We move stock on legged racks by hand in a warehouse and two assembly halls. We need an autonomous mobile delivery robot that drives under a rack, lifts it and carries it away.

1. Volume: 100 robots a year.
2. Payload: 300 kg, rack included. The load's centre may lie 50 mm ahead of the lifting surface's middle or 100 mm behind it, 30 mm to a side and 500 mm above it.
3. Racks: underside 250 to 260 mm above the floor, 600 mm clear between legs. Keep 40 mm free on each side. Lift every rack at least 20 mm off the floor within 8 seconds.
4. Travel: 1.5 m/s on indoor concrete. With full load it must manage 5 degree ramps, 5 mm thresholds and 20 mm gaps, and hold on a ramp without power.
5. Room: it must turn on the spot, unladen, inside a 950 mm circle, and stand no higher than 1450 mm.
6. Mass: 115 kg at most, because of the goods lift.
7. Staff must be able to read and touch a screen while standing.
8. Running time: 6 hours per charge, driving half the time and laden on half the trips.
9. Charging: it docks itself at our stations, which give 54 V and 10 A through two sprung contacts 72 and 96 mm above the floor.
10. People walk in the same aisles. It must detect them in both directions of travel, have stop buttons within reach, and be fit for assessment to ISO 3691-4.
11. Service: battery, drive motors and lifting parts must be replaceable on site with hand tools.
12. Cost: 9,000 euros to build, and no more than 20,000 euros of tooling in all.

The maker is a general equipment builder with machining, fabrication, plastics and assembly under one roof. Its regular suppliers cover castings, mouldings, profiles, rubber, springs, surface treatment, electronics and drive components.

The designer's answer:

**What 300 kg asks of a body 230 mm high**

The lowest rack leaves 250 mm, so I set the lowered deck at 230. A 55 mm stroke brings it to 285, which lifts the highest rack by 25 mm. With a 4 mm mat and a 10 mm plate, the deck's underside lies at 216. The floor plate's top is at 33, which leaves 183 mm between them for the battery and the lifting gear.

I take the robot as 100 kg. Laden on the ramp, 400 kg pulls back with 400 × 9.81 × sin 5° = 342 N. Rolling resistance of 2% adds 78 N, so the wheels must push with 420 N.

The screen can't stand where the rack goes. I put it on a mast at the nose and let the robot back under the rack. The body is 470 wide and 785 long, with bowed ends and round corners, and it turns in an 840 circle.

**Grip that grows with the load**

Two driven wheels on the middle axle turn the robot on the spot, and four casters carry the rest. On a rigid frame, six wheels don't all touch an uneven floor. The usual answer is to press the drive wheels down with springs. At a friction of 0.5 they would need 840 N for the ramp, but the empty robot weighs only 981 N. That would leave 141 N on four casters, and the empty robot would nod on its springs.

I use rockers instead. Each side has an arm with a drive wheel at its tail and a front caster at its nose. The rear casters share a beam that rocks across. The frame then stands on three pins. A load over the axle puts 135/435, or 31%, of its weight on the drive wheels, so 400 kg gives about 1,220 N and the ramp asks a friction of 0.34.

The arm pivots lie 150 ahead of the axle because of braking. With the load 50 ahead, its weight holds the tail down with 2,943 N × 0.10 m = 294 N m. A stop at 1.2 m/s² tips it with 300 × 1.2 × 0.72 = 259 N m.

The arms swing 4 degrees each way, and a ramp's foot takes 3.4. The beam has 2.7 degrees, and a 5 mm threshold under one caster takes 1.2.

A gear motor 120 long behind each wheel would reach to 19 mm from the middle, where the battery must go. I buy hub motors with 170 mm tyres instead. At 18 N m each they push with 2 × 18 / 0.085 = 424 N continuously, and at their 30 N m peak with 706 N. Each has a 25 N m spring brake. Together the brakes hold 588 N, 1.7 times the ramp's pull. Falling in at speed, they and the rolling resistance tip a load 50 ahead with (588 + 78) × 300/400 × 0.72 = 360 N m, and the frame adds (588 + 78) × 75/400 × 0.1 = 12. Against that stand the load's own 294 and 75 × 9.81 × 0.13 = 96 from the frame, whose 75 kg lie about 130 behind the pivots and 100 above them. That leaves 18 N m to keep the tail down. The margin is thin and must be tested, and the brake's maker must cap its torque, as 5% more uses it up.

**Lifting round the battery**

The battery stands 151 tall in its tray, which leaves 32 mm over it. A scissor with 300 mm arms folded into that height stands at 6.1 degrees and needs 29 kN to start. Four screws at the corners of the battery bay need no such force, and they leave the middle free.

Payload and deck come to about 3.1 kN. On a 4 mm lead at 30% efficiency that takes 3,100 × 0.004 / (2π × 0.3) = 6.6 N m. One 200 W gear motor of 18:1 gives 0.64 × 18 × 0.9 = 10.4 N m. A single roller chain ties the four equal sprockets together, so the deck stays level without four motors and their control. At 167 rpm the stroke takes 5 seconds.

The worst-placed load puts about 1.8 kN on one screw. Seven turns of the Tr16 × 4 nut bear it at about 3 MPa. The lead angle is 5.2 degrees, which is close to the friction angle of greased bronze, so the motor's brake also holds the deck.

The nuts sit in hollow posts of 32 mm in C45, which slide in bronze bushes and keep side loads off the screws; hardening and grinding aren't in the model yet. The deck floats 0.5 mm on its shoulder screws and lies on rubber pads, so it can bend without jamming the posts.

**Choosing processes for a hundred a year**

The tooling limit decides the frame and the covers. Cast frames and injection-moulded covers of this size would spend it on the first few tools. The frame is therefore laser-cut S235 sheet, bent, tabbed into an 8 mm floor plate and welded. Welding moves things, so the pivot holes are reamed in line afterwards and the mast's seat is milled afterwards.

The large covers are vacuum-formed 3 mm ABS, which asks for draft and round edges: 1 degree on nose and tail, 3 on the upper cover. Scanner stands, button dishes and the head's housing are printed and need no tools. The mast is an aluminium extrusion 767 long with four screw ports. Its die is the one profile tool I accept, because it saves welding and boring every mast.

The mass limit decides the deck. In steel the 10 mm plate would weigh over 22 kg; in 6061 aluminium it weighs under 8.

The mast's shelf stands on two posts and two spacers only 52 mm apart lengthwise. A 100 N push on the head, a metre up, puts 1.9 kN on each pair. That is why the front bridge under the posts is 8 mm plate.

**Leads, and getting back in**

Motors, drivers, battery, computer, scanners, cameras and safety relay are bought. The hub motors' leads leave through the axles, rise beside the battery away from the chain, and flex in one clipped loop. Long runs lie in trunking on the webs. The head's leads run down inside the mast and hang from a rubber grip.

The welded frame gets its arms and pins first. Motors, beam and casters go in from below. The screw units, electronics, top plate and mast follow. Lifting posts, gear motor, chain and battery go in through the open top just before lid and deck, so they come out while frame and mast stay standing. Nose and tail covers slide off lengthwise with deck and mast in place.

**Against the brief**

- Payload: the lift gives 4.9 kN by calculation against 3.1. A rear caster bears about 100 kg at rest and an estimated 140 in a hard reverse stop, against its 150 kg rating. That is thin and must be tested, with a stronger caster sought meanwhile.
- Racks: met, with 65 mm free on each side against 40, 25 to 35 mm of lift against 20, and 5 seconds against 8.
- Speed: 1.5 m/s is met forwards on the straight, at 169 rpm on 170 mm tyres. Three pins make a narrow base, so the laden robot takes bends at no more than 0.5 m/s² sideways and ramps straight.
- Ramp: the motors' 424 N just meet the 420 N continuously, if rolling resistance is no higher; how long they may give more must come from their maker. The brakes hold. With the load high and set back, the friction needed rises to between 0.5 and 0.6. If it also lies 30 mm to a side, the lighter tyre needs more still. A tyre may slip in a full reverse stop. At a friction of 0.5 the ramp fails with such loads, so the tyres need a grippier tread. To be tested.
- Thresholds: at 0.3 m/s the laden robot has 18 J, and lifting the rear by 5 mm takes 10 J. It won't climb one from standstill, so after a stop there the controller backs it off 0.15 m and takes a run. At their continuous push the motors need 0.05 m of that to reach 0.3 m/s. To be tested.
- Gaps: a 65 mm caster sinks 1.6 mm into a 20 mm gap. Climbing out takes about 3 J, so it is met in motion. Starting with the worst-placed load and the rear casters in a gap takes about 630 N and a friction of about 0.6, so it needs the grippier tread too and is to be tested.
- Turning circle 840 against 950, height 1300 against 1450: met. Mass: taken as 100 kg against 115; the parts must still be summed.
- Screen: 10.1 inches, centred about 1.2 m up. Met.
- Running time: 81 W for the electronics and 25 W at the tyres, over 80% for motors and drivers, make 112 W. A LiFePO4 battery of this size holds 15 Ah and would last only 5.8 hours. I buy lithium-ion instead: 65 cells of 5 Ah take 1.7 of the case's 4.6 litres and give 25 Ah at 46.8 V. The docks' 54 V, less half a volt in the diode, fill them to about 90%. Down to 10% that leaves 936 Wh, or 8.4 hours, and 6.7 once the battery has aged to 80%. At 1.5 m/s instead of 1, the aged one lasts 5.9, so it must be changed sooner. Met; what starts and lifts take is to be tested. Laden without a pause, it is about 5. Such cells burn more readily, so the battery must have a steel case and be tested to IEC 62619.
- Docking: the contact strips lie at 72 and 96 mm. Met; the approach is to be tested.
- People: scanners look both ways, and stop buttons sit on both flanks and behind the head. A rack 1.25 m high covers that last one, and the others lie under it, 81 mm up, so one must move to the head's side. From 1.5 m/s it stops in 0.94 m on the level, and would take 1.4 to 1.8 m laden down the ramp, depending on rolling resistance, if the tyres grip. The scanners' 2 m field leaves too little of that to react in. Laden, it therefore goes down ramps at no more than 0.3 m/s, which costs time. From there it stops in 0.07 m, inside the 0.2 m field. The computer slows it before each ramp on its map, and the assessment must judge whether that is enough; if not, the relay needs a slope sensor. In reverse the safety relay allows no more than 0.3 m/s, laden or not, which costs time too. The upper body hides a wedge on each flank from the scanners. Sonars and bumpers watch it, and the robot turns on the spot only at creep speed. The gap under the deck is open, guarded by a switch strip. The assessment is still to come, and scanners and relay must first be specified to PL d.
- Service: met by layout. The battery needs deck and lid off first, and the drive motors come out downward, so the robot must be raised for them.
- Cost: neither build (9,000 euros) nor tooling (20,000) is costed yet; both must be before release. Sheet metal, formed covers, printed parts and a single lift motor serve it.

One limit lies outside the list. The mast stops a deep rack from centring on the deck. Beyond about 730 mm of depth, an evenly loaded rack puts its centre more than 100 mm behind the middle, so deeper racks must be loaded toward the mast. Whether the buyer has any must be asked.

design.py (build123d, millimetres) builds the pieces and their assembly, and ends with product, the parts list, where each made piece names the folder of its shop programs. Its other words: bodies: what moves as one, the first standing still; joins: how the copies of a body hold; joints: a tree, each at 0 in the pose drawn; stops: copies that meet at the end of a range; couples: gears, screws, belts and cables; rolls: how it runs on the floor; cables: drawn only; order: each copy with the way it comes from, and how far; show: about six seconds of the product at work; along: threaded on before the wire is fixed; bends: pressed aside as the other moves; carries: the load of its use; yearly: how many are made in a year; spec: the ratings, loads, sizes and flows of such a product; drives: what moves each axis; tools: tool points with their payload; tolerances: datums, sizes and fits that matter, by piece. Part 1 of 4:

FILE: design.py
"""Lifting-deck autonomous mobile robot, 300 kg. The nose points to -y, its left is +x, the origin lies under the drive axle."""
import math
from functools import cache

from build123d import *


# ---------------------------------------------------------------- envelope
LENGTH, WIDTH, HEIGHT, GROUND = 785, 470, 1300, 25
CORNER_R, BOW_R = 55, 875  # bowed ends keep the body inside its 840 turning circle
DECK_TOP, STROKE = 230, 55
SIDES = (1, -1)  # left, right; or tail, nose
PITCH = {3: 0.5, 4: 0.7, 5: 0.8, 6: 1, 8: 1.25, 10: 1.5}
CLEAR = {3: 3.4, 4: 4.5, 5: 5.5, 6: 6.6, 8: 9, 10: 11}
BUSH_PRESS = 0.05  # ISO 2795 bushes are so much over their H7 seats
SINK = {4: 9.2, 5: 11.4, 6: 13.6, 8: 18.2}  # countersinks for ISO 10642
EDGE_BREAK = 0.5  # at 45 degrees, on the plates' cut edges that a hand meets

# ---------------------------------------------------------------- welded frame
FLOOR_T = 8
FLOOR_Z = GROUND + FLOOR_T
RAIL_IN, RAIL_T, RAIL_H, RAIL_GAP = 10.5, 4, 30, 1
WEB_X, WEB_T, WEB_R, WEB_FLANGE, WEB_FLANGE_Y = 112, 5, 5, 25, 120
WEB_TABS, BULKHEAD_TABS, TAB_W, TAB_H, TAB_PLAY = (-100, 100), (-45, 45), 30, 6, 0.4
WEB_WINDOW_AT, WEB_WINDOW = (100, 134), (48, 52, 10)  # cable way: y, z; length, height, corner
BULKHEAD_Y, BULKHEAD_W, BULKHEAD_FLANGE = 204, 416, 25
BULKHEAD_EAR, BULKHEAD_TOP, BULKHEAD_NOTCH = (140, 180), (40, 100), (72, 104)
BULKHEAD_WINDOW_AT, BULKHEAD_WINDOW = (142, 124), (54, 32, 8)  # x, z; width, height, corner
BRIDGE_Y, BRIDGE_L, BRIDGE_T, BRIDGE_R = BULKHEAD_Y + WEB_T, 132, 8, 12
REAR_BRIDGE_T, MAST_SEAT = WEB_T, (32, 0.5)  # the seat of the mast's posts is milled level after welding: width, depth
FRONT_BRIDGE, BRIDGE_WAY_Y, BRIDGE_WAY, BRIDGE_ARCH = (150, 157), -272, (40, 30, 10), (40, 24, 8)  # width, length; cable ways through its top and its leg
TOP_Z, TOP_T, TOP_W, TOP_Y = 180, 8, 272, (-221, 200)
TOP_FACE = TOP_Z + TOP_T
FLOOR_PLUG_Y, FLOOR_PLUG_HOLE, FLOOR_PLUG_HEAD = -342, 25, (32, 4)  # under the nose, where the bumper's lead is reached
WEB_SCREW_X, WEB_SCREW_Y, BULKHEAD_SCREW = 97, (-95, -18, 95), (50, 191)

# ---------------------------------------------------------------- casters and drive
CASTER_X, CASTER_Y, CASTER_H, CASTER_D, CASTER_W, CASTER_TRAIL = 124, 285, 95, 75, 60, 30
CASTER_PLATE, CASTER_HOLES, CASTER_CROWN, CASTER_WELLS = (92, 92, 5), (74, 74), 8, (150, 154)  # the rear wells, the front ones
REAR_CASTER_H, REAR_CASTER_D, REAR_CASTER_TRAIL = 80, 65, 25  # lower, to stand under their beam
REAR_CASTER_PLATE, REAR_CASTER_HOLES, REAR_CASTER_CROWN = (92, 80, 4), (74, 62), 6
BRIDGE_Z = CASTER_H + BRIDGE_T
WHEEL_D, WHEEL_W, TRACK, RIM_D = 170, 42, 320, 146  # the tyre stands inside the upper cover
AXLE_Z, AXLE_D, AXLE_FLAT, AXLE_BORE = WHEEL_D / 2, 25, 10, 14
BRAKE_D, BRAKE_FROM, BRAKE_L, BRAKE_CHAMFER = 120, WHEEL_W / 2 + 2, 30, 4
# Each suspension arm is a rocker with the drive wheel at its tail and a front caster at its nose; the rear casters share a beam that rocks across.
# The frame so stands on three pins, and all six wheels bear on an uneven floor. The load's centre may lie from 50 ahead of the deck's middle
# to 100 behind it, 30 to a side and 500 over it. The pivots lie so far ahead that no stop then lifts the tail. Laden, it takes ramps straight
# and bends at 0.5 m/s2
ARM_X, ARM_L, ARM_T, PIVOT_Z, HUB_D, HUB_L = 115.5, 150, 20, 66, 35, 44
ARM_MID, AXLE_RISE = ARM_X + ARM_T / 2, AXLE_Z - PIVOT_Z
ARM_BOSS, ARM_BACK, ARM_NOSE, ARM_TAIL = 60, 31, (30, 24), (30, 27)  # the nose: past the swivel, depth; the tail: past and over the axle
CAP_T, CAP_L, CAP_PITCH, CAP_GAP = 15, 52, 38, 0.3  # the cap bears on the axle's flat first
PIN_D, ARM_BUSH = 16, (22, 16, 28, 3)  # ISO 2795 flanged bush: outside, length, flange, its thickness
PIN_SLOT, PIN_END, PIN_THREAD, KEEPER, KEEPER_SCREWS = (3.2, 3), 6.5, (5, 10), (36, 15, 3), (22, 13)  # the slot: width, depth; the screws: pitch, height over the pin
LUG_X, LUG_T, LUG_Y, LUG_W, LUG_WINDOW = 163, 6, -145, 102, (60, 48, 10)
SWING = 4  # degrees each way, of which the foot or crest of a 5 degree ramp takes 3.4
BUFFER_ARMS, ARM_BUFFER, BUFFER_LAND = (105, -45), (20, 20), 14  # behind the pivot and ahead of it; the belly runs on so far past each
WHEEL_TRAVEL = round(ARM_L * math.sin(math.radians(SWING)))
ARCH_X, ARCH_R, ARCH_T, ARCH_Z = (140, 187), 90, 2, AXLE_Z + WHEEL_TRAVEL  # the tyre has 5 round its tread and 6 beside its flank
ARCH_ROOF_X, ARCH_ROOF_FROM = 182.5, 40  # from this angle up the arch is narrower, to stand inside the upper cover
CHEEK_R, CHEEK_TAB_Y, CHEEK_TAB_W = BRAKE_D / 2 + 5, 76, 14
WHEEL_WELLS = ((135, ARCH_X[1], 2 * ARCH_R), (113, ARCH_X[1], 60), (138, 215, BRAKE_D + 4))  # from x to x, length: tyre, axle and brake drop out through them
BEAM_L, BEAM_W, BEAM_T, BEAM_HUB, BEAM_LUG_W = 2 * CASTER_X + REAR_CASTER_PLATE[0], REAR_CASTER_PLATE[1], 10, 30, 44
BEAM_Z, BEAM_SPAN = REAR_CASTER_H - BEAM_HUB / 2, BEAM_W + 2 * ARM_BUSH[3] + 1  # its pin's height, and the room between its lugs
BEAM_GAP = BRIDGE_Z - REAR_BRIDGE_T - REAR_CASTER_H - BEAM_T
BEAM_BUFFER_X, BEAM_BUFFER = 50, (30, BEAM_GAP)  # they steady the frame against rolling, with some 40 N m a degree
BEAM_SWING = round(math.degrees(math.asin(2 * BEAM_GAP / BEAM_L)), 1)  # a 5 mm step under one caster takes 1.2 degrees

# ---------------------------------------------------------------- lift
# Screws, nuts, thrust bearings and chain run in lithium EP2 grease, put in at assembly and renewed through the open top
JACK_X, JACK_Y = 75, 152  # whole links lie between the four sprockets, so the nuts stand level
LEAD_D, LEAD, LEAD_PLAY, CREST_PLAY, FLANK = 16, 4, 0.16, 0.25, 30  # ISO 2904 Tr16 x 4
LEAD_RELIEF, NUT_SINK = 11.4, 18  # each end of the thread is chamfered at 45 degrees to these diameters, past its root
JOURNAL_D, SCREW_Z, SCREW_L = 12, 26, 158
HOUSING_D, HOUSING_PILOT, HOUSING_PCD, HOUSING_H = 55, 32, 46, 17
RADIAL_Z, THRUST_Z, SPROCKET_Z = 38, 50, 59  # bearings 6001 and 51101
END_PLAY, SCREW_WASHER = 0.3, (8.4, 16, 1.6)  # the lock nut draws its washer against the journal's shoulder, clear of the 6001
JOURNAL = (RADIAL_Z - END_PLAY - SCREW_Z, 53)
SPROCKET_TEETH, CHAIN_PITCH, ROLLER_D, TOOTH_W, SPROCKET_L = 15, 9.525, 6.35, 5.3, 20  # ISO 606 chain 06B
CHAIN_R, CHAIN_Z = CHAIN_PITCH / 2 / math.sin(math.pi / SPROCKET_TEETH), SPROCKET_Z + TOOTH_W / 2
KEY_Z, KEY_L = SPROCKET_Z + SPROCKET_L / 2, 14  # DIN 6885 keys
NUT_Z, NUT_D, NUT_L, NUT_FLANGE_D, FLANGE_D, FLANGE_T, FLANGE_PCD = 92, 24, 32, 50, 52, 8, 41
POST_Z, POST_D, POST_PLAY, POST_SCREWS = NUT_Z + FLANGE_T, 32, 0.1, 18
GUIDE_D, GUIDE_FLANGE, GUIDE_PCD, GUIDE_BUSH = 46, (74, 6), 64, (38, 40)  # ISO 2795 bush
GUIDE_HOLE, LIFT_BUFFER = 5.8, (45, 34, 3)  # each housing is set to its post before it is screwed tight
MOTOR_Y, MOTOR_Z, MOTOR_W, MOTOR_PILOT, MOTOR_PCD, MOTOR_SHAFT = 119, 90, 60, 40, 52, 14  # 60 mm planetary flange
MOTOR_PLATE_T, MOTOR_POST_D, MOTOR_POSTS = 6, 16, ((46, -21), (-46, -21), (0, 55))
MOTOR_POST_L, MOTOR_POST_THREADS = MOTOR_Z - MOTOR_PLATE_T - FLOOR_Z, ((6, 15), (6, 13))
IDLER_Y, IDLER_W, IDLER_BASE, IDLER_SLOTS, SLIDE_SCREW_Y = -166, 9, (90, 48, 10), 62, -167
IDLER_RANGE, IDLER_NOSE = (-168, -144), 14  # it takes up more than two links, so a worn chain can be shortened
IDLER_Z, IDLER_WASHER, SLIDE_WASHER = CHAIN_Z - IDLER_W / 2, (10.5, 20, 2), (6.4, 17, 3)
IDLER_SPACER = (15, 10.2, IDLER_Z - FLOOR_Z - IDLER_BASE[2])
SWITCH_X, SWITCH_T, SWITCH_SCREW_X, SWITCH_SCREW_Z = 38, 2, 53, (112, 148)
SWITCH_Z, SWITCH_GAP = (POST_Z + FLANGE_T / 2, POST_Z + FLANGE_T / 2 + STROKE), 1.2  # they trip 4 before each end, and the encoder counts the rest

# ---------------------------------------------------------------- deck
DECK_W, DECK_L, DECK_R, DECK_BOW, DECK_T, MAT_T = 428, 724, 35, 1100, 10, 4
DECK_Z = DECK_TOP - MAT_T - DECK_T
NOTCH_W, NOTCH_Y = 164, -268
DECK_PAD, DECK_SCREW, DECK_COUNTERBORE = (32, 3), (8, 10, 11), (15, 3)  # ISO 7379: shoulder, its length, thread's length. The deck floats 0.5 each way and rocks on its pads
EDGE_W, EDGE_T, EDGE_GROOVE, EDGE_PLAY, EDGE_IN = 12, 3, 2, 0.5, 2  # a switch strip under the deck follows the rims of lid and shelf, so far inside them
EDGE_BLOCK_X, EDGE_BLOCK = -100, (14, 14, 6)  # its lead leaves here, lies in a bow on the lid, and goes down behind a clip
EDGE_CLIP_AT, EDGE_CLIP, EDGE_WAY_Y, EDGE_WAY = (90, 240), (14, 12, 7), 266, (24, 12)

# ---------------------------------------------------------------- covers
WALL, DRAFT, EDGE_R = 3, 1, 6
COVER_IN, COVER_Z, KNEE_Z, SHOULDER_Z, SEAM = 7, 46, 147, 162, 0.5
BEVEL_IN = COVER_IN + (KNEE_Z - COVER_Z) * math.tan(math.radians(DRAFT)) + (SHOULDER_Z - KNEE_Z) / 2
BEVEL_Z = (KNEE_Z + SHOULDER_Z) / 2
WELL_W, WELL_Y, WHEEL_GAP, POST_GAP = 300, (-222, 293), (372, 150), (148, -277)  # the opening under the upper cover and the mast
APRON_W, APRON_Y, APRON_Z = 164, -216, SHOULDER_Z - 2 * WALL
COVER_HOLE, FLANK_HOLE, WELL_R, FLANK_SCREW_Y, FLANK_SCREW_Z = 5.5, 5.2, 12, -30, 4.5
UPPER_W, UPPER_Y, UPPER_R, UPPER_Z, UPPER_DRAFT = 378, (-229, 301), 40, 201, 3
UPPER_WELL, LID_T, LID_IN, LID_SCREW = (230, -190, 291), 3, 7, (128, 110)  # well and screws
LIGHT_Z, LIGHT_H, LIGHT_END_Y, LIGHT_DEPTH, LIGHT_END_R = 68, 8, -317, 5.5, 40
NOSE_WINDOW = (56, 10)
SONAR_Y, SONAR_D = 250, 12
POD_Y, POD_W, POD_H, POD_T, POD_WELL, POD_DEPTH, POD_SCREWS = 178, 84, 98, 1.5, (70, 80), 12.5, 60  # the stop's head stands 6 proud, with 20 for the fingers on each side
POD_WINDOW = (POD_WELL[0] + 6, POD_WELL[1] + 6, 10)
POD_MID, POD_STOP, POD_ROW, POD_PITCH, BUTTON_HOLE = 52, 35, 76, 36, 22.3  # heights over the cover's rim
HATCH_Y, HATCH, HATCH_SCREWS, HATCH_WINDOW = 75, (120, 50), 92, (22, 26, 50, 28, 6)
CONTACT_Z, CONTACT_BLOCK, CONTACT_WINDOW, CONTACT_SCREWS = 84, (96, 26, 10), (88, 44, 8), (72, 351)  # the strips lie behind the cover's face, and leave the bumper its travel
CONTACT_FOOT, CONTACT_ARCH = (36, 4), (20, 14, 4)
CONTACT_FACE, STRIP, STRIP_PITCH, STRIP_SCREWS, CONTACT_SLEEVE = 379.5, (80, 14, 3), 24, 56, (4.3, 6, 10)

# ---------------------------------------------------------------- mast and head
MAST_W, MAST_D, MAST_R, MAST_WALL, MAST_Y = 146, 60, 16, 2.5, -305
PORTS, PORT_D, PORT_THREAD = (104, 42), 11, 18  # screw ports
SHELF_Z, SHELF_T, SHELF_W, SHELF_Y = 203, 10, 156, (-364, -192)
MAST_Z = SHELF_Z + SHELF_T
MAST_POST, MAST_POST_D, MAST_POST_HEX, MAST_POST_THREAD = (60, -263), 20, 25, (8, 16)
POST_SEAT_Z = BRIDGE_Z - MAST_SEAT[1]
# The posts alone set the mast plumb and place its shelf. Shims (0 to 3, in tenths) bring the spacers level with them, and the rear screws float 1.5 each way
SHELF_SPACER, SHELF_SPACER_D, SHELF_SHIM = (65, -211), 16, (8.1, 14, 1.5)
SHELF_HOLE, SHELF_COUNTERBORE, MAST_WASHER = 11, (20, 6), (6.4, 18, 1.6)
SHELF_SPACER_L = SHELF_Z - TOP_FACE - SHELF_SHIM[2]
DUCT_Y, DUCT_D, DUCT_BORE = -292, 26, 22
TRIM_Y, TRIM_D, TRIM_T = -349, 24, 15
BAND_Z, NECK_Z = 980, 1000
NECK_SLEEVE, NECK_SLEEVE_HOLE, WASHER = (6.4, 8), 8.4, (6.4, 12, 1.6)  # steel sleeves take the screws' pull off the plastic
BEACON_Z, BEACON_L, BEACON_W, BEACON_DEPTH, BEACON_SCREWS, BEACON_PLUG_Y = 655, 270, 16, 9, 254, -112
HEAD_W, HEAD_H, HEAD_T, HEAD_R, BEZEL_T, LEAN, CHIN_Y = 276, 198, 46, 22, 9, 17, -366
CHIN_Z = HEIGHT + 1 - HEAD_H * math.cos(math.radians(LEAN))  # the rounded edge takes 1 off the top
GLASS, ACTIVE, PANEL = (254, 174, 2), (217, 136), (232, 152, 12)  # 10.1 inch, 16:10
GASKET_T = 0.8
HEAD_SCREWS, NECK_SCREWS, NECK_SCREWS_Y, HEAD_WAY = (248, 166), (68, 70), -35, (44, 44, -64)
SPEAKER, SPEAKER_D, HEAD_STOP_Y, RELEASE_X = (101, -30), 40, 70, 85  # the hand that pushes the head holds the brake release
EYE_Y, EYE_Z, EYE_TILT, EYE_POD, EYE_WINDOW, EYE_WINDOW_T = -344, 1084, 25, (88, 34), (80, 18), 2
EYE_FRAME, LENSES, LENS_D, LENS_T = (85, 24, 0.8), [(x, 0) for x in (-19, 0, 19)], 6, 2
CAMERA, CAMERA_SCREWS, CAMERA_PLUG, CAMERA_WAY = (54, 11, 10), 62, (20, 7, 9), 52  # an angled USB-C plug, and the opening behind the camera
SCANNER_Y, SCANNER_Z, SCANNER, SCANNER_D, SCANNER_SCREWS = 330, 129, (50, 26, 70), 38, 36
SCANNER_FOOT, SCANNER_HOLE_R = SCANNER_D + 2, 6  # its square foot comes up through the cover
SCANNER_HOLE, SPACER_HOLE, NOSE_OPENING = SCANNER_FOOT + 4, SHELF_SPACER_D + 2, (NOSE_WINDOW[0] + 0.2, NOSE_WINDOW[1] + 0.2)
STAND_SCREWS, STAND_FOOT, STAND_TOP = 72, 4, 3

# ---------------------------------------------------------------- electrics
BATTERY, BATTERY_Y, TRAY_T, TRAY_H = (164, 188, 149), WEB_SCREW_Y[1], 2, 20
BATTERY_Z = FLOOR_Z + TRAY_T
BATTERY_BAR, BATTERY_PAD = (214, 40, 3), (150, 36, 6)
BOARD_Z, BOARD, BOARD_HOLES, BOARD_LIFT, BOARD_T = 106, (100, 100), 90, 10, 1.6  # the left lug carries the board, the right one the computer
BOARD_PLUGS = {"supply": (-28, 40), "computer": (-9, 40), "drivers": (11, 41), "relay": (28, 41), "left sonar": (41, 24), "right sonar": (41, 10), "button": (41, -4),
               "lower switch": (-41, -10), "upper switch": (-41, -25), "mast light": (-22, -41), "nose light": (-7, -41)}
COMPUTER = (100, 76, 38)
WHEEL_DRIVER_AT, WHEEL_DRIVER, WHEEL_DRIVER_HOLES = (-110, 262), (122, 80, 32), (133, 0)
LIFT_DRIVER_AT, LIFT_DRIVER, LIFT_DRIVER_HOLES = (120, 244), (100, 56, 28), (111, 0)
RELAY_AT, RELAY, RELAY_HOLES = (124, 305), (100, 44, 23), (111, 0)
CHARGE_AT, CHARGE, CHARGE_HOLES = (-106, 324), (50, 26, 16), (61, 0)
FUSE_AT, FUSE, FUSE_HOLES = (-204, 98), (24, 44, 40), (0, 55)
CONVERTER_AT, CONVERTER, CONVERTER_HOLES = (158, 140), (64, 65, 30), (76, 0)
CONTACTOR_AT, CONTACTOR, CONTACTOR_HOLES = (-134, 150), (40, 65, 42), (0, 76)
PRECHARGE_AT, PRECHARGE, PRECHARGE_HOLES = (-204, 164), (24, 40, 18), (0, 51)
JUNCTION_AT, JUNCTION, JUNCTION_HOLES = (0, -232), (64, 22, 18), (75, 0)
PHASES, FEEDBACK, POWER, DATA, SIGNAL, THIN = 7.5, 6, 5, 4.5, 4, 3  # the cables' diameters
TRUNKING_AT, TRUNKING, LANE, GRIP = (-25, 149), (40, 130, 20), 6, (78, 40, 4)
LOOP_X, CLIP_AT = (90, 97), (50, 150)  # a hub motor's two leads rise between web and battery, away from the chain, and flex there

# ---------------------------------------------------------------- the load on the deck
DOCK_Y = -60


# ================================================================ places
LOW, HIGH = (Align.CENTER, Align.CENTER, Align.MIN), (Align.CENTER, Align.CENTER, Align.MAX)
UNDER = Rot(180, 0, 0)


def grid(dx, dy, x=0, y=0):
    """The corners of a rectangle about (x, y); two points if a side is 0."""
    return sorted({(x + i * dx / 2, y + j * dy / 2) for i in SIDES for j in SIDES}, reverse=True)


def ring(pcd, count, start=45):
    return [(pcd / 2 * math.cos(a), pcd / 2 * math.sin(a)) for a in (math.radians(start + 360 * k / count) for k in range(count))]


def above(points, z=0):
    """Places at the height z that look up."""
    return [Pos(x, y, z) for x, y in points]


def below(points, z=0):
    """Places at the height z that look down."""
    return [Pos(x, y, z) * UNDER for x, y in points]


def on(places, within):
    return [a * b for a in places for b in within]


def facing(origin, normal, across):
    return Plane(origin=origin, x_dir=across, z_dir=normal).location


def outward(side, x, y, z):
    """A place that looks out of the robot's side, with its x toward the tail."""
    return facing((side * x, y, z), (side, 0, 0), (0, 1, 0))


def flank(side, y):
    """A place on the cover's drafted flank, at its rim, with its y pointing up."""
    a = math.radians(DRAFT)
    return facing((side * (WIDTH / 2 - COVER_IN), y, COVER_Z), (side * math.cos(a), 0, math.sin(a)), (0, side, 0))


def upright(x, thickness, y, z):
    """A place for a plate that stands along the robot with its middle at x: its x points to the tail, and its y up."""
    return outward(1, x - thickness / 2, y, z)


def end_for_end(end):
    return Rot(0, 0, 90 - 90 * end)


TAILWARD = facing((0, 0, 0), (0, 1, 0), (-1, 0, 0))
NOSEWARD = facing((0, 0, 0), (0, -1, 0), (1, 0, 0))
REAR_CASTERS, FRONT_CASTERS = [grid(2 * CASTER_X, 0, 0, e * CASTER_Y) for e in SIDES]
BEAM_AT = Pos(0, CASTER_Y, BEAM_Z) * TAILWARD
BEAM_PIN_AT, BEAM_BUFFERS = BEAM_AT * Pos(0, 0, BEAM_SPAN / 2 + LUG_T), grid(2 * BEAM_BUFFER_X, 0)
JACKS = grid(2 * JACK_X, 2 * JACK_Y)
ARMS = [upright(s * ARM_MID, ARM_T, -ARM_L, PIVOT_Z) for s in SIDES]
HUBS = [outward(s, ARM_X, -ARM_L, PIVOT_Z) for s in SIDES]
PINS = [facing((s * (LUG_X + LUG_T), -ARM_L, PIVOT_Z), (s, 0, 0), (0, s, 0)) for s in SIDES]
WHEELS = [facing((s * TRACK / 2, 0, AXLE_Z), (s, 0, 0), (0, 0, -1)) for s in SIDES]
ARM_BUFFERS = [(s * ARM_MID, y - ARM_L) for s in SIDES for y in BUFFER_ARMS]
KEEPER_HOLES = grid(KEEPER_SCREWS[0], 0, 0, KEEPER_SCREWS[1])
LUG_FACES, BOARD_SCREWS = [outward(s, LUG_X + LUG_T, LUG_Y, BOARD_Z) for s in SIDES], grid(BOARD_HOLES, BOARD_HOLES)
FLOOR_UNIT_SCREWS = grid(*FUSE_HOLES, *FUSE_AT) + grid(*CONVERTER_HOLES, *CONVERTER_AT) + grid(*CONTACTOR_HOLES, *CONTACTOR_AT) + grid(*PRECHARGE_HOLES, *PRECHARGE_AT)
REAR_UNIT_SCREWS = grid(*WHEEL_DRIVER_HOLES, *WHEEL_DRIVER_AT) + grid(*LIFT_DRIVER_HOLES, *LIFT_DRIVER_AT) + grid(*RELAY_HOLES, *RELAY_AT) + grid(*CHARGE_HOLES, *CHARGE_AT)
TOP_SCREWS = [(s * WEB_SCREW_X, y) for y in WEB_SCREW_Y if y != BATTERY_Y for s in SIDES] + grid(2 * BULKHEAD_SCREW[0], 2 * BULKHEAD_SCREW[1])
BAR_SCREWS = grid(2 * WEB_SCREW_X, 0, 0, BATTERY_Y)
HOUSING_SCREWS = [(x + u, y + v) for x, y in JACKS for u, v in ring(HOUSING_PCD, 4)]
GUIDE_SCREWS = [(x + u, y + v) for x, y in JACKS for u, v in ring(GUIDE_PCD, 4)]
DECK_SCREWS = [p for x, y in JACKS for p in grid(POST_SCREWS, 0, x, y)]
MOTOR_FEET = [(x, y + MOTOR_Y) for x, y in MOTOR_POSTS]
MAST_POSTS, SHELF_SPACERS = grid(2 * MAST_POST[0], 0, 0, MAST_POST[1]), grid(2 * SHELF_SPACER[0], 0, 0, SHELF_SPACER[1])
LID_SCREWS, SLIDE_SCREWS = grid(2 * LID_SCREW[0], 2 * LID_SCREW[1]), grid(IDLER_SLOTS, 0, 0, SLIDE_SCREW_Y)
PODS, HATCH_AT = [flank(s, POD_Y) for s in SIDES], flank(-1, HATCH_Y)
POD_HOLES, HATCH_HOLES = grid(POD_SCREWS, 0, 0, FLANK_SCREW_Z), grid(HATCH_SCREWS, 0, 0, FLANK_SCREW_Z)
POD_BUTTONS = [(0, POD_STOP), *grid(POD_PITCH, 0, 0, POD_ROW)]
NOSE_FLANK_SCREWS = [flank(s, FLANK_SCREW_Y) * Pos(0, FLANK_SCREW_Z) for s in SIDES]
TAIL_FLANK_SCREWS = on(PODS, above(POD_HOLES)) + on([HATCH_AT], above(HATCH_HOLES))
CONTACT_AT = Pos(0, CONTACT_FACE, CONTACT_Z) * TAILWARD
CONTACT_OPENING = Pos(0, LENGTH / 2 - COVER_IN, CONTACT_Z) * TAILWARD
CONTACT_HOLES = grid(CONTACT_SCREWS[0], 0, 0, CONTACT_SCREWS[1])
TAIL_SCREW = Pos(0, LENGTH / 2 - COVER_IN, COVER_Z) * Rot(DRAFT, 0, 0) * TAILWARD * Pos(0, FLANK_SCREW_Z)
BUMPER_LEAD_Z = FLOOR_Z + 7
NOSE_EYE = facing((0, BEVEL_IN - LENGTH / 2, BEVEL_Z), (0, -1, 1), (1, 0, 0))
NOSE_CAMERA = NOSE_EYE * Pos(0, 0, -WALL - 2 - CAMERA[2])
SONARS = [facing((s * (WIDTH / 2 - BEVEL_IN), SONAR_Y, BEVEL_Z), (s, 0, 1), (0, s, 0)) for s in SIDES]
STANDS = [end_for_end(e) * Pos(0, SCANNER_Y, BRIDGE_Z) for e in SIDES]
MAST_AT, NECK_AT = Pos(0, MAST_Y, MAST_Z), Pos(0, MAST_Y, NECK_Z)
BEACON_AT = Pos(0, MAST_Y - MAST_D / 2, BEACON_Z) * NOSEWARD
HEAD_AT = Pos(0, CHIN_Y, CHIN_Z) * Rot(90 - LEAN, 0, 0) * Pos(0, HEAD_H / 2, 0)
HEAD_EYE = Pos(0, EYE_Y, EYE_Z) * Rot(90 + EYE_TILT, 0, 0)
HEAD_CAMERA = HEAD_EYE * Pos(0, 0, -3 - CAMERA[2])
EDGE_BLOCK_AT = (EDGE_BLOCK_X, UPPER_Y[1] - LID_IN - EDGE_IN - EDGE_W - EDGE_BLOCK[1] / 2 + 1)
SPEAKERS = grid(2 * SPEAKER[0], 0, 0, SPEAKER[1])
SPEAKER_SCREWS = [p for x, y in SPEAKERS for p in grid(0, SPEAKER_D + 8, x, y)]
SWITCHES = [facing((SWITCH_X + SWITCH_T, -JACK_Y, z), (1, 0, 0), (0, 1, 0)) for z in SWITCH_Z]


# ================================================================ features and sketches
def holes(places, d, depth):
    """Plain holes, down from each place."""
    with Locations(*places):
        Cylinder(d / 2, depth, align=HIGH, mode=Mode.SUBTRACT)


def tapped(places, m, depth):
    """Blind threads, with the tap drill's hole three pitches deeper."""
    holes(places, m, depth)
    holes(places, round(m - PITCH[m] + 0.01, 1), depth + 3 * PITCH[m])


def countersunk(places, m, depth):
    holes(places, CLEAR[m], depth)
    with Locations(*places):
        Cone(CLEAR[m] / 2, SINK[m] / 2, (SINK[m] - CLEAR[m]) / 2, align=HIGH, mode=Mode.SUBTRACT)


def window(places, w, h, r, depth):
    """Openings with round corners, down from each place."""
    with BuildSketch() as s:
        SlotOverall(w, h) if 2 * r >= h else RectangleRounded(w, h, r)
    for place in places:
        extrude(place * s.sketch, -depth, mode=Mode.SUBTRACT)


def half_section(points):
    """The (radius, z) outline of a turned piece."""
    with BuildSketch(Plane.XZ) as s:
        with BuildLine():
            Polyline(*points, close=True)
        make_face()
    return s.sketch


def hexagon(af, z=0):
    with BuildSketch(Plane.XY.offset(z)) as s:
        RegularPolygon(af / 2, 6, major_radius=False)
    return s.sketch


def bent(plane, outside, inside, t, r):
    """The section of a bent sheet, from the corners of its two faces."""
    with BuildSketch(plane) as s:
        with BuildLine():
            FilletPolyline(*outside, radius=r + t)
            FilletPolyline(*inside, radius=r)
            Line(outside[0], inside[0])
            Line(outside[-1], inside[-1])
        make_face()
    return s.sketch


def bowed(width, length, corner, bow, z=0):
    """A plan with straight sides, bowed ends and round corners."""
    x, y = width / 2, length / 2 - bow + math.sqrt(bow**2 - width**2 / 4)
    with BuildSketch(Plane.XY.offset(z)) as s:
        with BuildLine():
            ThreePointArc((-x, -y), (0, -length / 2), (x, -y))
            Line((x, -y), (x, y))
            ThreePointArc((x, y), (0, length / 2), (-x, y))
            Line((-x, y), (-x, -y))
        make_face()
        fillet(s.vertices(), corner)
    return s.sketch


def plan(inset, z=0):
    """The robot's outline, so far inside the bumper."""
    return bowed(WIDTH - 2 * inset, LENGTH - 2 * inset, CORNER_R - inset, BOW_R - inset, z)


def span(width, y0, y1, r, z=0):
    """A rectangle with round corners, from y0 to y1."""
    with BuildSketch(Plane.XY.offset(z)) as s:
        with Locations((0, (y0 + y1) / 2)):
            RectangleRounded(width, y1 - y0, r)
    return s.sketch


def mast_outline(inset=0, z=0):
    return span(MAST_W - 2 * inset, inset - MAST_D / 2, MAST_D / 2 - inset, MAST_R - inset, z)


def keep_end(end, gap):
    """Keeps the tail (1) or the nose (-1) of the piece."""
    split(bisect_by=Plane.XZ.offset(-end * gap), keep=Keep.BOTTOM if end > 0 else Keep.TOP)


def rim(part, z):
    """The edges that lie at the height z."""
    return part.edges().filter_by(lambda e: all(abs(e.position_at(u).Z - z) < 1e-4 for u in (0, 0.5, 1)))


def outlines(part):
    """A plate's outer edge on its underside and on its top."""
    faces = part.faces().sort_by(Axis.Z)
    return ShapeList([faces[0].outer_wire(), faces[-1].outer_wire()])


def spacer(d, length, ends):
    """A turned post on z = 0. ends: the thread and its depth at the foot and at the top."""
    r = d / 2
    with BuildPart() as p:
        revolve(half_section([(0, 0), (r - 0.5, 0), (r, 0.5), (r, length - 0.5), (r - 0.5, length), (0, length)]), Axis.Z)
        for place, (m, depth) in zip((UNDER, Pos(0, 0, length)), ends):
            tapped([place], m, depth)
    return p.part


def sleeve(d, bore, length):
    """A turned spacer on z = 0."""
    r, b = d / 2, bore / 2
    with BuildPart() as p:
        revolve(half_section([(b, 0), (r - 0.5, 0), (r, 0.5), (r, length - 0.5), (r - 0.5, length), (b, length)]), Axis.Z)
    return p.part


# ================================================================ frame
@cache
def floor_blank():
    with BuildPart() as p:
        with BuildSketch():
            add(plan(RAIL_IN + RAIL_T))
            for end, d in zip(SIDES, CASTER_WELLS):
                with Locations(*grid(2 * CASTER_X, 0, 0, end * CASTER_Y)):
                    Circle(d / 2, mode=Mode.SUBTRACT)
            with Locations((0, CASTER_Y)):
                Rectangle(2 * CASTER_X, BEAM_SPAN, mode=Mode.SUBTRACT)  # the beam drops out between its lugs
                Rectangle(TAB_W + 2 * TAB_PLAY, BEAM_SPAN + 2 * (LUG_T + TAB_PLAY), mode=Mode.SUBTRACT)
            for x0, x1, length in WHEEL_WELLS:
                with Locations(*grid(x0 + x1, 0)):
                    RectangleRounded(x1 - x0, length, 6, mode=Mode.SUBTRACT)
            with Locations(*grid(sum(ARCH_X), 0)):
                Rectangle(TAB_W + 2 * TAB_PLAY, 2 * (ARCH_R + ARCH_T + TAB_PLAY), mode=Mode.SUBTRACT)
            with Locations(*grid(2 * ARCH_X[1], 2 * CHEEK_TAB_Y)):
                Rectangle(2 * (ARCH_T + TAB_PLAY), CHEEK_TAB_W + 2 * TAB_PLAY, mode=Mode.SUBTRACT)
            with Locations(*[(x, BRIDGE_T / 2 - BRIDGE_Y - FRONT_BRIDGE[1]) for x in BULKHEAD_TABS]):
                Rectangle(TAB_W + 2 * TAB_PLAY, BRIDGE_T + 2 * TAB_PLAY, mode=Mode.SUBTRACT)
            with Locations(*JACKS):
                Circle(HOUSING_PILOT / 2 + 0.15, mode=Mode.SUBTRACT)
            with Locations((0, FLOOR_PLUG_Y)):
                Circle(FLOOR_PLUG_HOLE / 2, mode=Mode.SUBTRACT)
            with Locations((0, sum(IDLER_RANGE) / 2)):
                SlotCenterToCenter(IDLER_RANGE[1] - IDLER_RANGE[0], 11, rotation=90, mode=Mode.SUBTRACT)  # clears the tip of the idler's screw
            with Locations(*[(s * (WEB_X - WEB_T / 2), y) for s in SIDES for y in WEB_TABS]):
                Rectangle(WEB_T + 2 * TAB_PLAY, TAB_W + 2 * TAB_PLAY, mode=Mode.SUBTRACT)
            with Locations(*grid(2 * LUG_X + LUG_T, 0, 0, LUG_Y)):
                Rectangle(LUG_T + 2 * TAB_PLAY, TAB_W + 2 * TAB_PLAY, mode=Mode.SUBTRACT)
            with Locations(*[(x, e * (BULKHEAD_Y + WEB_T / 2)) for e in SIDES for x in BULKHEAD_TABS]):
                Rectangle(TAB_W + 2 * TAB_PLAY, WEB_T + 2 * TAB_PLAY, mode=Mode.SUBTRACT)
        extrude(amount=FLOOR_T)
        countersunk(below(HOUSING_SCREWS), 5, FLOOR_T)
        countersunk(below(MOTOR_FEET), 6, FLOOR_T)
        for m, points in ((6, ARM_BUFFERS + SLIDE_SCREWS), (4, FLOOR_UNIT_SCREWS + CONTACT_HOLES)):
            with Locations(*below(points)):
                CounterSinkHole(m / 2, m / 2 + EDGE_BREAK, FLOOR_T, 90)
    return p.part


def floor_rims(part):
    """The underside's wells, slots and pilot holes: all that is larger than a countersink."""
    return part.faces().sort_by(Axis.Z)[0].inner_wires().filter_by(lambda w: max(w.bounding_box().size) > SINK[8])


@cache
def make_floor_plate():
    """The rails cover its outer edge. Its underside lies open, so the rims of its openings are broken there."""
    with BuildPart() as p:
        add(floor_blank())
        chamfer(floor_rims(p).edges(), EDGE_BREAK)
    return p.part


@cache
def make_left_web():
    """Its outer face is x = 0, and it stands on z = 0."""
    h, inward = TOP_Z - FLOOR_Z, lambda y, z: outward(1, 0, y, z - FLOOR_Z)
    with BuildPart() as p:
        with BuildSketch(Plane.YZ):
            Rectangle(2 * BULKHEAD_Y, h - WEB_T - WEB_R - 2, align=(Align.CENTER, Align.MIN))
            with Locations(*[(y, 0) for y in WEB_TABS]):
                Rectangle(TAB_W, TAB_H, align=(Align.CENTER, Align.MAX))
        extrude(amount=-WEB_T)
        extrude(bent(Plane.XZ, [(0, 0), (0, h), (-WEB_FLANGE, h)], [(-WEB_T, 0), (-WEB_T, h - WEB_T), (-WEB_FLANGE, h - WEB_T)], WEB_T, WEB_R), WEB_FLANGE_Y, both=True)
        window([inward(*WEB_WINDOW_AT)], *WEB_WINDOW, WEB_T)
        holes([inward(*CLIP_AT)], 4, WEB_T)
        window([inward(0, AXLE_Z + 6)], 36, 56, 12, WEB_T)  # the motor's leads
        holes([inward(-ARM_L, PIVOT_Z)], PIN_D, WEB_T)
        holes(above([(WEB_SCREW_X - WEB_X, y) for y in WEB_SCREW_Y], h), 5, WEB_T)
    return p.part


@cache
def make_right_web():
    with BuildPart() as p:
        add(make_left_web())
        mirror(about=Plane.YZ, mode=Mode.REPLACE)
    return p.part


def bulkhead_tabs(across, height):
    """Folds a tab inward on each side of a bulkhead: from x to x, with its top so high."""
    (x0, x1), end = across, WEB_T - BULKHEAD_FLANGE
    for s in SIDES:
        extrude(bent(Plane.YZ.offset(s * (x0 + x1) / 2), [(WEB_T, 0), (WEB_T, height), (end, height)], [(0, 0), (0, height - WEB_T), (end, height - WEB_T)], WEB_T, WEB_R), (x1 - x0) / 2, both=True)


def on_bulkhead(x, z):
    return Pos(x, 0, z - FLOOR_Z) * NOSEWARD


@cache
def bulkhead_middle():
    """What stands between the webs. Its inner face is y = 0, and its top tabs carry the top plate."""
    top = TOP_Z - FLOOR_Z
    with BuildPart() as p:
        with BuildSketch(Plane.XZ):
            Rectangle(2 * WEB_X, top - WEB_T - WEB_R - 2, align=(Align.CENTER, Align.MIN))
            with Locations(*[(x, 0) for x in BULKHEAD_TABS]):
                Rectangle(TAB_W, TAB_H, align=(Align.CENTER, Align.MAX))
        extrude(amount=-WEB_T)
        bulkhead_tabs(BULKHEAD_TOP, top)
        holes(above(grid(2 * BULKHEAD_SCREW[0], 0, 0, BULKHEAD_SCREW[1] - BULKHEAD_Y), top), 5, WEB_T)
    return p.part


@cache
def make_bulkhead():
    """The rear one. Its wings carry the bridge, and their ears the tail cover."""
    ear = SHOULDER_Z - WALL - FLOOR_Z
    with BuildPart() as p:
        add(bulkhead_middle())
        with BuildSketch(Plane.XZ):
            Rectangle(BULKHEAD_W, BRIDGE_Z - FLOOR_Z, align=(Align.CENTER, Align.MIN))
            Rectangle(2 * BULKHEAD_EAR[1], ear - WEB_T - WEB_R - 2, align=(Align.CENTER, Align.MIN))
        extrude(amount=-WEB_T)
        bulkhead_tabs(BULKHEAD_EAR, ear)
        window([on_bulkhead(0, TOP_Z)], BULKHEAD_NOTCH[0], 2 * (TOP_Z - BULKHEAD_NOTCH[1]), 6, WEB_T)
        window([on_bulkhead(s * BULKHEAD_WINDOW_AT[0], BULKHEAD_WINDOW_AT[1]) for s in SIDES], *BULKHEAD_WINDOW, WEB_T)
    return p.part


@cache
def make_front_bulkhead():
    """The suspension arms pass on each side of it."""
    with BuildPart() as p:
        add(bulkhead_middle())
        window([on_bulkhead(0, TOP_Z)], BULKHEAD_NOTCH[0], 2 * (TOP_Z - BULKHEAD_NOTCH[1]), 6, WEB_T)
        holes([on_bulkhead(-SWITCH_SCREW_X, z) for z in SWITCH_SCREW_Z], 4, WEB_T)
    return p.part


def on_bridge(end, points):
    """Points of the robot's plan, as places on a bridge whose y = 0 lies on its bulkhead."""
    return above([(x, y - end * BRIDGE_Y) for x, y in points], BRIDGE_Z - FLOOR_Z)


@cache
def front_bridge_blank():
    """It carries the mast and the scanner between the front casters, and its leg is tabbed into the floor plate's nose."""
    (w, reach), h, t = FRONT_BRIDGE, BRIDGE_Z - FLOOR_Z, BRIDGE_T
    with BuildPart() as p:
        extrude(bent(Plane.YZ, [(0, h), (-reach, h), (-reach, 0)], [(0, h - t), (t - reach, h - t), (t - reach, 0)], t, BRIDGE_R), w / 2, both=True)
        with Locations(*[(x, t / 2 - reach, 0) for x in BULKHEAD_TABS]):
            Box(TAB_W, t, TAB_H, align=HIGH)
        window(on_bridge(-1, [(0, BRIDGE_WAY_Y)]), *BRIDGE_WAY, t)
        window([Pos(0, -reach, 0) * NOSEWARD], BRIDGE_ARCH[0], 2 * BRIDGE_ARCH[1], BRIDGE_ARCH[2], t)
        holes(on_bridge(-1, MAST_POSTS), 8, t)
        holes(on_bridge(-1, grid(*JUNCTION_HOLES, *JUNCTION_AT) + grid(STAND_SCREWS, 0, 0, STAND_FOOT - SCANNER_Y)), 4, t)
    return p.part


@cache
def make_front_bridge():
    with BuildPart() as p:
        add(front_bridge_blank())
        with Locations(*on_bridge(-1, [(0, MAST_POST[1])])):
            Box(FRONT_BRIDGE[0], *MAST_SEAT, align=HIGH, mode=Mode.SUBTRACT)
    return p.part


@cache
def make_rear_bridge():
    """It carries the drivers over the rear beam, and ties the beam's lugs to the bulkhead."""
    x, h, t = BULKHEAD_W / 2, BRIDGE_Z - FLOOR_Z, REAR_BRIDGE_T
    i, k = x - t, h - t
    with BuildPart() as p:
        extrude(bent(Plane.XZ, [(-x, 0), (-x, h), (x, h), (x, 0)], [(-i, 0), (-i, k), (i, k), (i, 0)], t, BRIDGE_R), BRIDGE_L, dir=(0, 1, 0))
        holes(on_bridge(1, REAR_UNIT_SCREWS + grid(STAND_SCREWS, 0, 0, SCANNER_Y - STAND_FOOT)), 4, t)
    return p.part


@cache
def make_beam_lug():
    """It stands between floor plate and bridge. The pin's hole is the origin, and y points up."""
    with BuildPart() as p:
        with BuildSketch():
            with Locations((0, FLOOR_Z - BEAM_Z)):
                Rectangle(BEAM_LUG_W, BRIDGE_Z - REAR_BRIDGE_T - FLOOR_Z, align=(Align.CENTER, Align.MIN))
                Rectangle(TAB_W, TAB_H, align=(Align.CENTER, Align.MAX))
        extrude(amount=LUG_T)
        holes([Pos(0, 0, LUG_T)], PIN_D, LUG_T)
        holes(above(KEEPER_HOLES, LUG_T), 4, LUG_T)
    return p.part


@cache
def make_pivot_lug():
    """The pin's hole is the origin, x points to the tail and y up. Its top edge carries the nose cover."""
    x, foot, board = LUG_Y + ARM_L, FLOOR_Z - PIVOT_Z, BOARD_Z - PIVOT_Z
    with BuildPart() as p:
        with BuildSketch() as s:
            with Locations((x, foot)):
                Rectangle(LUG_W, SHOULDER_Z - WALL - FLOOR_Z, align=(Align.CENTER, Align.MIN))
                Rectangle(TAB_W, TAB_H, align=(Align.CENTER, Align.MAX))
            fillet(s.vertices().group_by(Axis.Y)[-1], 4)
        extrude(amount=LUG_T)
        window([Pos(x, board + 12, LUG_T)], *LUG_WINDOW, LUG_T)
        holes([Pos(0, 0, LUG_T)], PIN_D, LUG_T)
        holes(above(KEEPER_HOLES, LUG_T), 4, LUG_T)
        holes(above(grid(BOARD_HOLES, BOARD_HOLES, x, board), LUG_T), 3, LUG_T)
    return p.part


def arch_outline(r, x):
    """An upright, round-headed outline at x, from the floor plate over the axle at the top of its travel."""
    with BuildSketch(Plane.YZ.offset(x)) as s:
        with Locations((0, ARCH_Z)):
            Circle(r)
            Rectangle(2 * r, ARCH_Z, align=(Align.CENTER, Align.MAX))
        with Locations((0, FLOOR_Z)):
            Rectangle(4 * r, UPPER_Z, align=(Align.CENTER, Align.MIN), mode=Mode.INTERSECT)
    return s.sketch


def arch_roof(x):
    """The sector at x in which the arch passes through the lower covers."""
    reach = 2 * ARCH_R
    rise = ARCH_Z + reach * math.tan(math.radians(ARCH_ROOF_FROM))
    with BuildSketch(Plane.YZ.offset(x)) as s:
        Polygon((0, ARCH_Z), (reach, rise), (-reach, rise), align=None)
    return s.sketch


@cache
def make_wheel_arch():
    """It keeps what the tyre throws off the electrics, and stands as the left one does. Its tabs set it in the tyre's well."""
    inner, outer = ARCH_X
    with BuildPart() as p:
        extrude(arch_outline(ARCH_R + ARCH_T, inner), outer - inner)
        extrude(arch_outline(ARCH_R, inner), outer - inner, mode=Mode.SUBTRACT)
        extrude(arch_roof(ARCH_ROOF_X), outer - ARCH_ROOF_X, mode=Mode.SUBTRACT)
        with Locations(*above(grid(0, 2 * ARCH_R + ARCH_T, (inner + outer) / 2), FLOOR_Z)):
            Box(TAB_W, ARCH_T, TAB_H, align=HIGH)
    return p.part


@cache
def make_arch_cheek():
    """One on each side of the brake shuts the arch's outer side; its middle plane is x = 0."""
    x = -ARCH_T / 2
    with BuildPart() as p:
        extrude(arch_outline(ARCH_R + ARCH_T, x), ARCH_T)
        extrude(arch_outline(CHEEK_R, x), ARCH_T, mode=Mode.SUBTRACT)
        extrude(arch_roof(x), ARCH_T, mode=Mode.SUBTRACT)
        keep_end(1, 0)
        with Locations((0, CHEEK_TAB_Y, FLOOR_Z)):
            Box(ARCH_T, CHEEK_TAB_W, TAB_H, align=HIGH)
    return p.part


def rail(end, screws):
    """Flat bar, rolled round the floor plate's edge. It carries the bumper and takes the covers' screws."""
    with BuildPart() as p:
        extrude(plan(RAIL_IN), RAIL_H)
        extrude(plan(RAIL_IN + RAIL_T), RAIL_H, mode=Mode.SUBTRACT)
        keep_end(end, RAIL_GAP / 2)
        holes(on([Pos(0, 0, -GROUND)], screws), 4, 16)
        holes([end_for_end(end) * Pos(0, LENGTH / 2, BUMPER_LEAD_Z - GROUND) * TAILWARD], 7, 16)
    return p.part


@cache
def make_front_rail():
    return rail(-1, NOSE_FLANK_SCREWS)


@cache
def make_rear_rail():
    return rail(1, [*TAIL_FLANK_SCREWS, TAIL_SCREW])


@cache
def make_battery_tray():
    t, h = TRAY_T, TRAY_H
    with BuildPart() as p:
        for plane, along, across in ((Plane.XZ, *BATTERY[:2]), (Plane.YZ, *BATTERY[1::-1])):
            i = along / 2 + t
            extrude(bent(plane, [(-i - t, h), (-i - t, 0), (i + t, 0), (i + t, h)], [(-i, h), (-i, t), (i, t), (i, h)], t, t), across / 2 - 3, both=True)
    return p.part

@cache
def make_top_plate():
    """Battery, gear motor and each post with its nut lift out through it."""
    way = [(59, BATTERY_Y), (59, MOTOR_Y - 8), (34, MOTOR_Y + 21), (34, TOP_Y[1])]
    with BuildPart() as p:
        with BuildSketch():
            add(span(TOP_W, *TOP_Y, 15))
            Polygon(*way, *[(-x, y) for x, y in way[::-1]], align=None, mode=Mode.SUBTRACT)
        extrude(amount=TOP_T)
        window([Pos(0, BATTERY_Y, TOP_T)], BATTERY[0] + 6, BATTERY[1] + 6, 8, TOP_T)
        holes(above(JACKS, TOP_T), FLANGE_D + 2, TOP_T)
        holes(above(SLIDE_SCREWS, TOP_T), 14, TOP_T)  # a bit on an extension sets the chain's tension through these
        holes(above(TOP_SCREWS + BAR_SCREWS, TOP_T), 5.8, TOP_T)
        for m, points in ((5, GUIDE_SCREWS), (4, LID_SCREWS), (8, SHELF_SPACERS)):
            holes(above(points, TOP_T), m, TOP_T)
    return p.part


@cache
def make_battery_bar():
    with BuildPart() as p:
        with BuildSketch():
            RectangleRounded(*BATTERY_BAR[:2], 6)
            with GridLocations(2 * WEB_SCREW_X, 0, 2, 1):
                Circle(CLEAR[5] / 2, mode=Mode.SUBTRACT)
        extrude(amount=BATTERY_BAR[2])
    return p.part


@cache
def make_battery_pad():
    """It hangs under z = 0, and the battery squeezes it by a third."""
    with BuildPart() as p:
        with BuildSketch():
            RectangleRounded(*BATTERY_PAD[:2], 4)
        extrude(amount=-BATTERY_PAD[2])
    return p.part


# ================================================================ suspension
ARM_SEAT = AXLE_RISE - AXLE_FLAT + CAP_GAP
CAP_HOLES = [facing((ARM_L + s * CAP_PITCH / 2, ARM_SEAT, ARM_T / 2), (0, -1, 0), (1, 0, 0)) for s in SIDES]


@cache
def arm_blank():
    """The pivot is the z axis, x points to the tail and y up. Its belly meets a buffer at each end of the swing."""
    rear_belly, front_belly = [FLOOR_Z + ARM_BUFFER[1] + (abs(x) + ARM_BUFFER[0] / 2) * math.tan(math.radians(SWING)) - PIVOT_Z for x in BUFFER_ARMS]
    rear, front, swivel = BUFFER_ARMS[0] + BUFFER_LAND, BUFFER_ARMS[1] - BUFFER_LAND, ARM_L - CASTER_Y
    nose, depth, tail, crown = swivel - ARM_NOSE[0], ARM_NOSE[1], ARM_L + ARM_TAIL[0], AXLE_RISE + ARM_TAIL[1]
    pad, heel = BRIDGE_Z - PIVOT_Z, swivel + CASTER_PLATE[1] / 2 + 4
    with BuildPart() as p:
        with BuildSketch() as s:
            Polygon((tail, ARM_SEAT), (tail, crown), (rear, crown), (rear / 2, ARM_BACK), (-ARM_BOSS / 2, ARM_BACK), (heel + 10, pad + depth), (swivel, pad + depth), (nose, pad + depth / 2), (nose, pad),
                    (heel, pad), (front, front_belly), (0, front_belly), (0, rear_belly), (rear, rear_belly), (rear, ARM_SEAT), align=None)
            Circle(ARM_BOSS / 2)
            fillet(s.vertices(), 2.5)
            Circle(HUB_D / 2 + 0.2, mode=Mode.SUBTRACT)
        extrude(amount=ARM_T)
    return p.part


def axle_seat():
    """It opens downward, so the weight bears on the arm and not on the cap."""
    with BuildSketch() as s:
        with Locations((ARM_L, AXLE_RISE - AXLE_D / 2)):
            SlotCenterToCenter(AXLE_D, AXLE_D + 0.1, rotation=90)
    return s.sketch


@cache
def make_suspension_arm():
    with BuildPart() as p:
        add(arm_blank())
        extrude(axle_seat(), ARM_T, mode=Mode.SUBTRACT)
        tapped(CAP_HOLES, 6, 17)
    return p.part


def pivot_hub(bore):
    """It stands on z = 0, and a bush goes into each end."""
    r, b, mouth = HUB_D / 2, bore / 2, ARM_BUSH[0] / 2 + 0.5
    with BuildPart() as p:
        revolve(half_section([(mouth, 0), (r - 0.5, 0), (r, 0.5), (r, HUB_L - 0.5), (r - 0.5, HUB_L), (mouth, HUB_L), (b, HUB_L - mouth + b), (b, mouth - b)]), Axis.Z)
    return p.part


@cache
def make_pivot_hub():
    return pivot_hub(ARM_BUSH[0])


@cache
def make_caster_pad():
    with BuildPart() as p:
        with BuildSketch():
            RectangleRounded(*CASTER_PLATE[:2], 10)
        extrude(amount=BRIDGE_T)
        holes(above(grid(*CASTER_HOLES), BRIDGE_T), 8, BRIDGE_T)
    return p.part


@cache
def make_axle_cap():
    with BuildPart() as p:
        with BuildSketch():
            RectangleRounded(CAP_L, ARM_T, 2)
        extrude(amount=CAP_T)
        holes(above(grid(CAP_PITCH, 0), CAP_T), CLEAR[6], CAP_T)
    return p.part


@cache
def make_rear_beam():
    """It lies on the rear casters, with its underside on z = 0."""
    with BuildPart() as p:
        with BuildSketch():
            RectangleRounded(BEAM_L, BEAM_W, 8)
        extrude(amount=BEAM_T)
        holes(above([q for x, _ in REAR_CASTERS for q in grid(*REAR_CASTER_HOLES, x)], BEAM_T), 8, BEAM_T)
        holes(above(BEAM_BUFFERS, BEAM_T), 6, BEAM_T)
    return p.part


@cache
def make_beam_hub():
    """Square bar under the beam's middle. Its bore is the z axis, and a bush goes into each end."""
    r = ARM_BUSH[0] / 2
    with BuildPart() as p:
        Box(BEAM_HUB, BEAM_HUB, BEAM_W)
        Cylinder(r, BEAM_W, mode=Mode.SUBTRACT)
        chamfer(p.edges().filter_by(GeomType.CIRCLE), 0.5)
    return p.part


PIN_L, BEAM_PIN_L = LUG_X + LUG_T - WEB_X + WEB_T + 1, BEAM_SPAN + 2 * LUG_T + 1


@cache
def pin_blank(length):
    """The lug's outer face is z = 0. A puller screws into its end."""
    r = PIN_D / 2 - 0.02
    with BuildPart() as p:
        revolve(half_section([(0, -length), (r - 1, -length), (r, 1 - length), (r, PIN_END - 0.5), (r - 0.5, PIN_END), (0, PIN_END)]), Axis.Z)
        tapped([Pos(0, 0, PIN_END)], *PIN_THREAD)
    return p.part


def slotted_pin(length):
    width, depth = PIN_SLOT
    with BuildPart() as p:
        add(pin_blank(length))
        with Locations((0, PIN_D / 2 - depth, 0)):
            Box(PIN_D, depth, width, align=(Align.CENTER, Align.MIN, Align.MIN), mode=Mode.SUBTRACT)
    return p.part


@cache
def make_pivot_pin():
    return slotted_pin(PIN_L)


@cache
def make_beam_pin():
    return slotted_pin(BEAM_PIN_L)


@cache
def make_pin_keeper():
    """The pin's axis is the origin. Its edge lies in the pin's slot, which can then neither turn nor walk."""
    w, h, t = KEEPER
    with BuildPart() as p:
        with BuildSketch():
            with Locations((0, PIN_D / 2 - PIN_SLOT[1] + 0.3 + h / 2)):
                RectangleRounded(w, h, 3)
            with Locations(*KEEPER_HOLES):
                Circle(CLEAR[4] / 2, mode=Mode.SUBTRACT)
        extrude(amount=t)
    return p.part


# ================================================================ lift
LEAD_FROM = JOURNAL[1] + 11  # past the collar and the thread's relief
LEAD_DEPTH, LEAD_MID = LEAD / 2 + CREST_PLAY, (LEAD_D - LEAD / 2) / 2
SCREW_GROOVE, NUT_GROOVE = LEAD_FROM - 2, -2.06  # where each helix sets out on +x


def groove_width(deeper):
    """So far past the pitch diameter."""
    return (LEAD + LEAD_PLAY) / 2 - 2 * deeper * math.tan(math.radians(FLANK / 2))


def lead_groove(way, z, turns):
    """Cuts the right-handed groove inward (-1) or outward (1)."""
    mouth, root = -LEAD / 4 - 0.2, LEAD_DEPTH - LEAD / 4
    with BuildPart(mode=Mode.PRIVATE) as turn:
        with BuildLine() as path:
            Helix(LEAD, LEAD, LEAD_MID)
        with BuildSketch(Plane.XZ):
            Polygon(*[(LEAD_MID + way * u, s * groove_width(u) / 2) for u, s in ((mouth, -way), (root, -way), (root, way), (mouth, way))], align=None)
        sweep(path=path.line, is_frenet=True)
    for k in range(turns):
        add(Pos(0, 0, z + k * LEAD) * turn.part, mode=Mode.SUBTRACT)


@cache
def screw_blank():
    """From the tip: M8 for the lock nut, the journal for bearings and sprocket, a collar, and the length for the thread."""
    (a, b), j, r, u = JOURNAL, JOURNAL_D / 2, LEAD_D / 2, LEAD_RELIEF / 2
    with BuildPart() as p:
        revolve(half_section([(0, 0), (3.5, 0), (4, 0.5), (4, a - 2.15), (3.1, a - 2.15), (3.1, a), (j - 0.5, a), (j, a + 0.5), (j, b), (9, b), (9, b + 5),
                              (u, b + 5), (u, LEAD_FROM), (r, LEAD_FROM + r - u), (r, SCREW_L - 3), (r - 3, SCREW_L), (0, SCREW_L)]), Axis.Z)
    return p.part


@cache
def make_lift_screw():
    with BuildPart() as p:
        add(screw_blank())
        lead_groove(-1, SCREW_GROOVE, (SCREW_L - SCREW_GROOVE) // LEAD + 1)
        window([facing((JOURNAL_D / 2, 0, KEY_Z - SCREW_Z), (1, 0, 0), (0, 0, 1))], KEY_L, 4, 2, 2.5)
    return p.part


@cache
def nut_blank():
    r, f, b, mouth = NUT_D / 2 - 0.05, NUT_FLANGE_D / 2, (LEAD_D - LEAD) / 2, NUT_SINK / 2
    with BuildPart() as p:
        revolve(half_section([(mouth, 0), (f - 0.5, 0), (f, 0.5), (f, FLANGE_T), (r, FLANGE_T), (r, NUT_L - 0.8), (r - 0.8, NUT_L), (mouth, NUT_L), (b, NUT_L - mouth + b), (b, mouth - b)]), Axis.Z)
        holes(below(ring(FLANGE_PCD, 3, 90)), CLEAR[5], FLANGE_T)
    return p.part


@cache
def make_lift_nut():
    with BuildPart() as p:
        add(nut_blank())
        lead_groove(1, NUT_GROOVE, NUT_L // LEAD + 2)
    return p.part


POST_L, POST_BORE = DECK_Z - DECK_PAD[1] - POST_Z, (18, 87)


@cache
def make_lift_post():
    """The hollow guide post over a screw: the nut sits in its foot, the deck's pad on its top."""
    r, f, n, (d, deep) = (POST_D - POST_PLAY) / 2, FLANGE_D / 2, NUT_D / 2, POST_BORE
    seat = NUT_L - FLANGE_T + 2
    with BuildPart() as p:
        revolve(half_section([(n + 0.8, 0), (f - 0.5, 0), (f, 0.5), (f, FLANGE_T), (r - 0.5, FLANGE_T), (r - 0.5, FLANGE_T + 3.15), (r, FLANGE_T + 3.15), (r, POST_L - 1), (r - 1, POST_L),
                              (0, POST_L), (0, deep), (d / 2, deep), (d / 2, seat), (n, seat), (n, 0.8)]), Axis.Z)
        holes(below(ring(FLANGE_PCD, 3, 90)), 5, FLANGE_T)
        tapped(above(grid(POST_SCREWS, 0), POST_L), 6, 13)
    return p.part
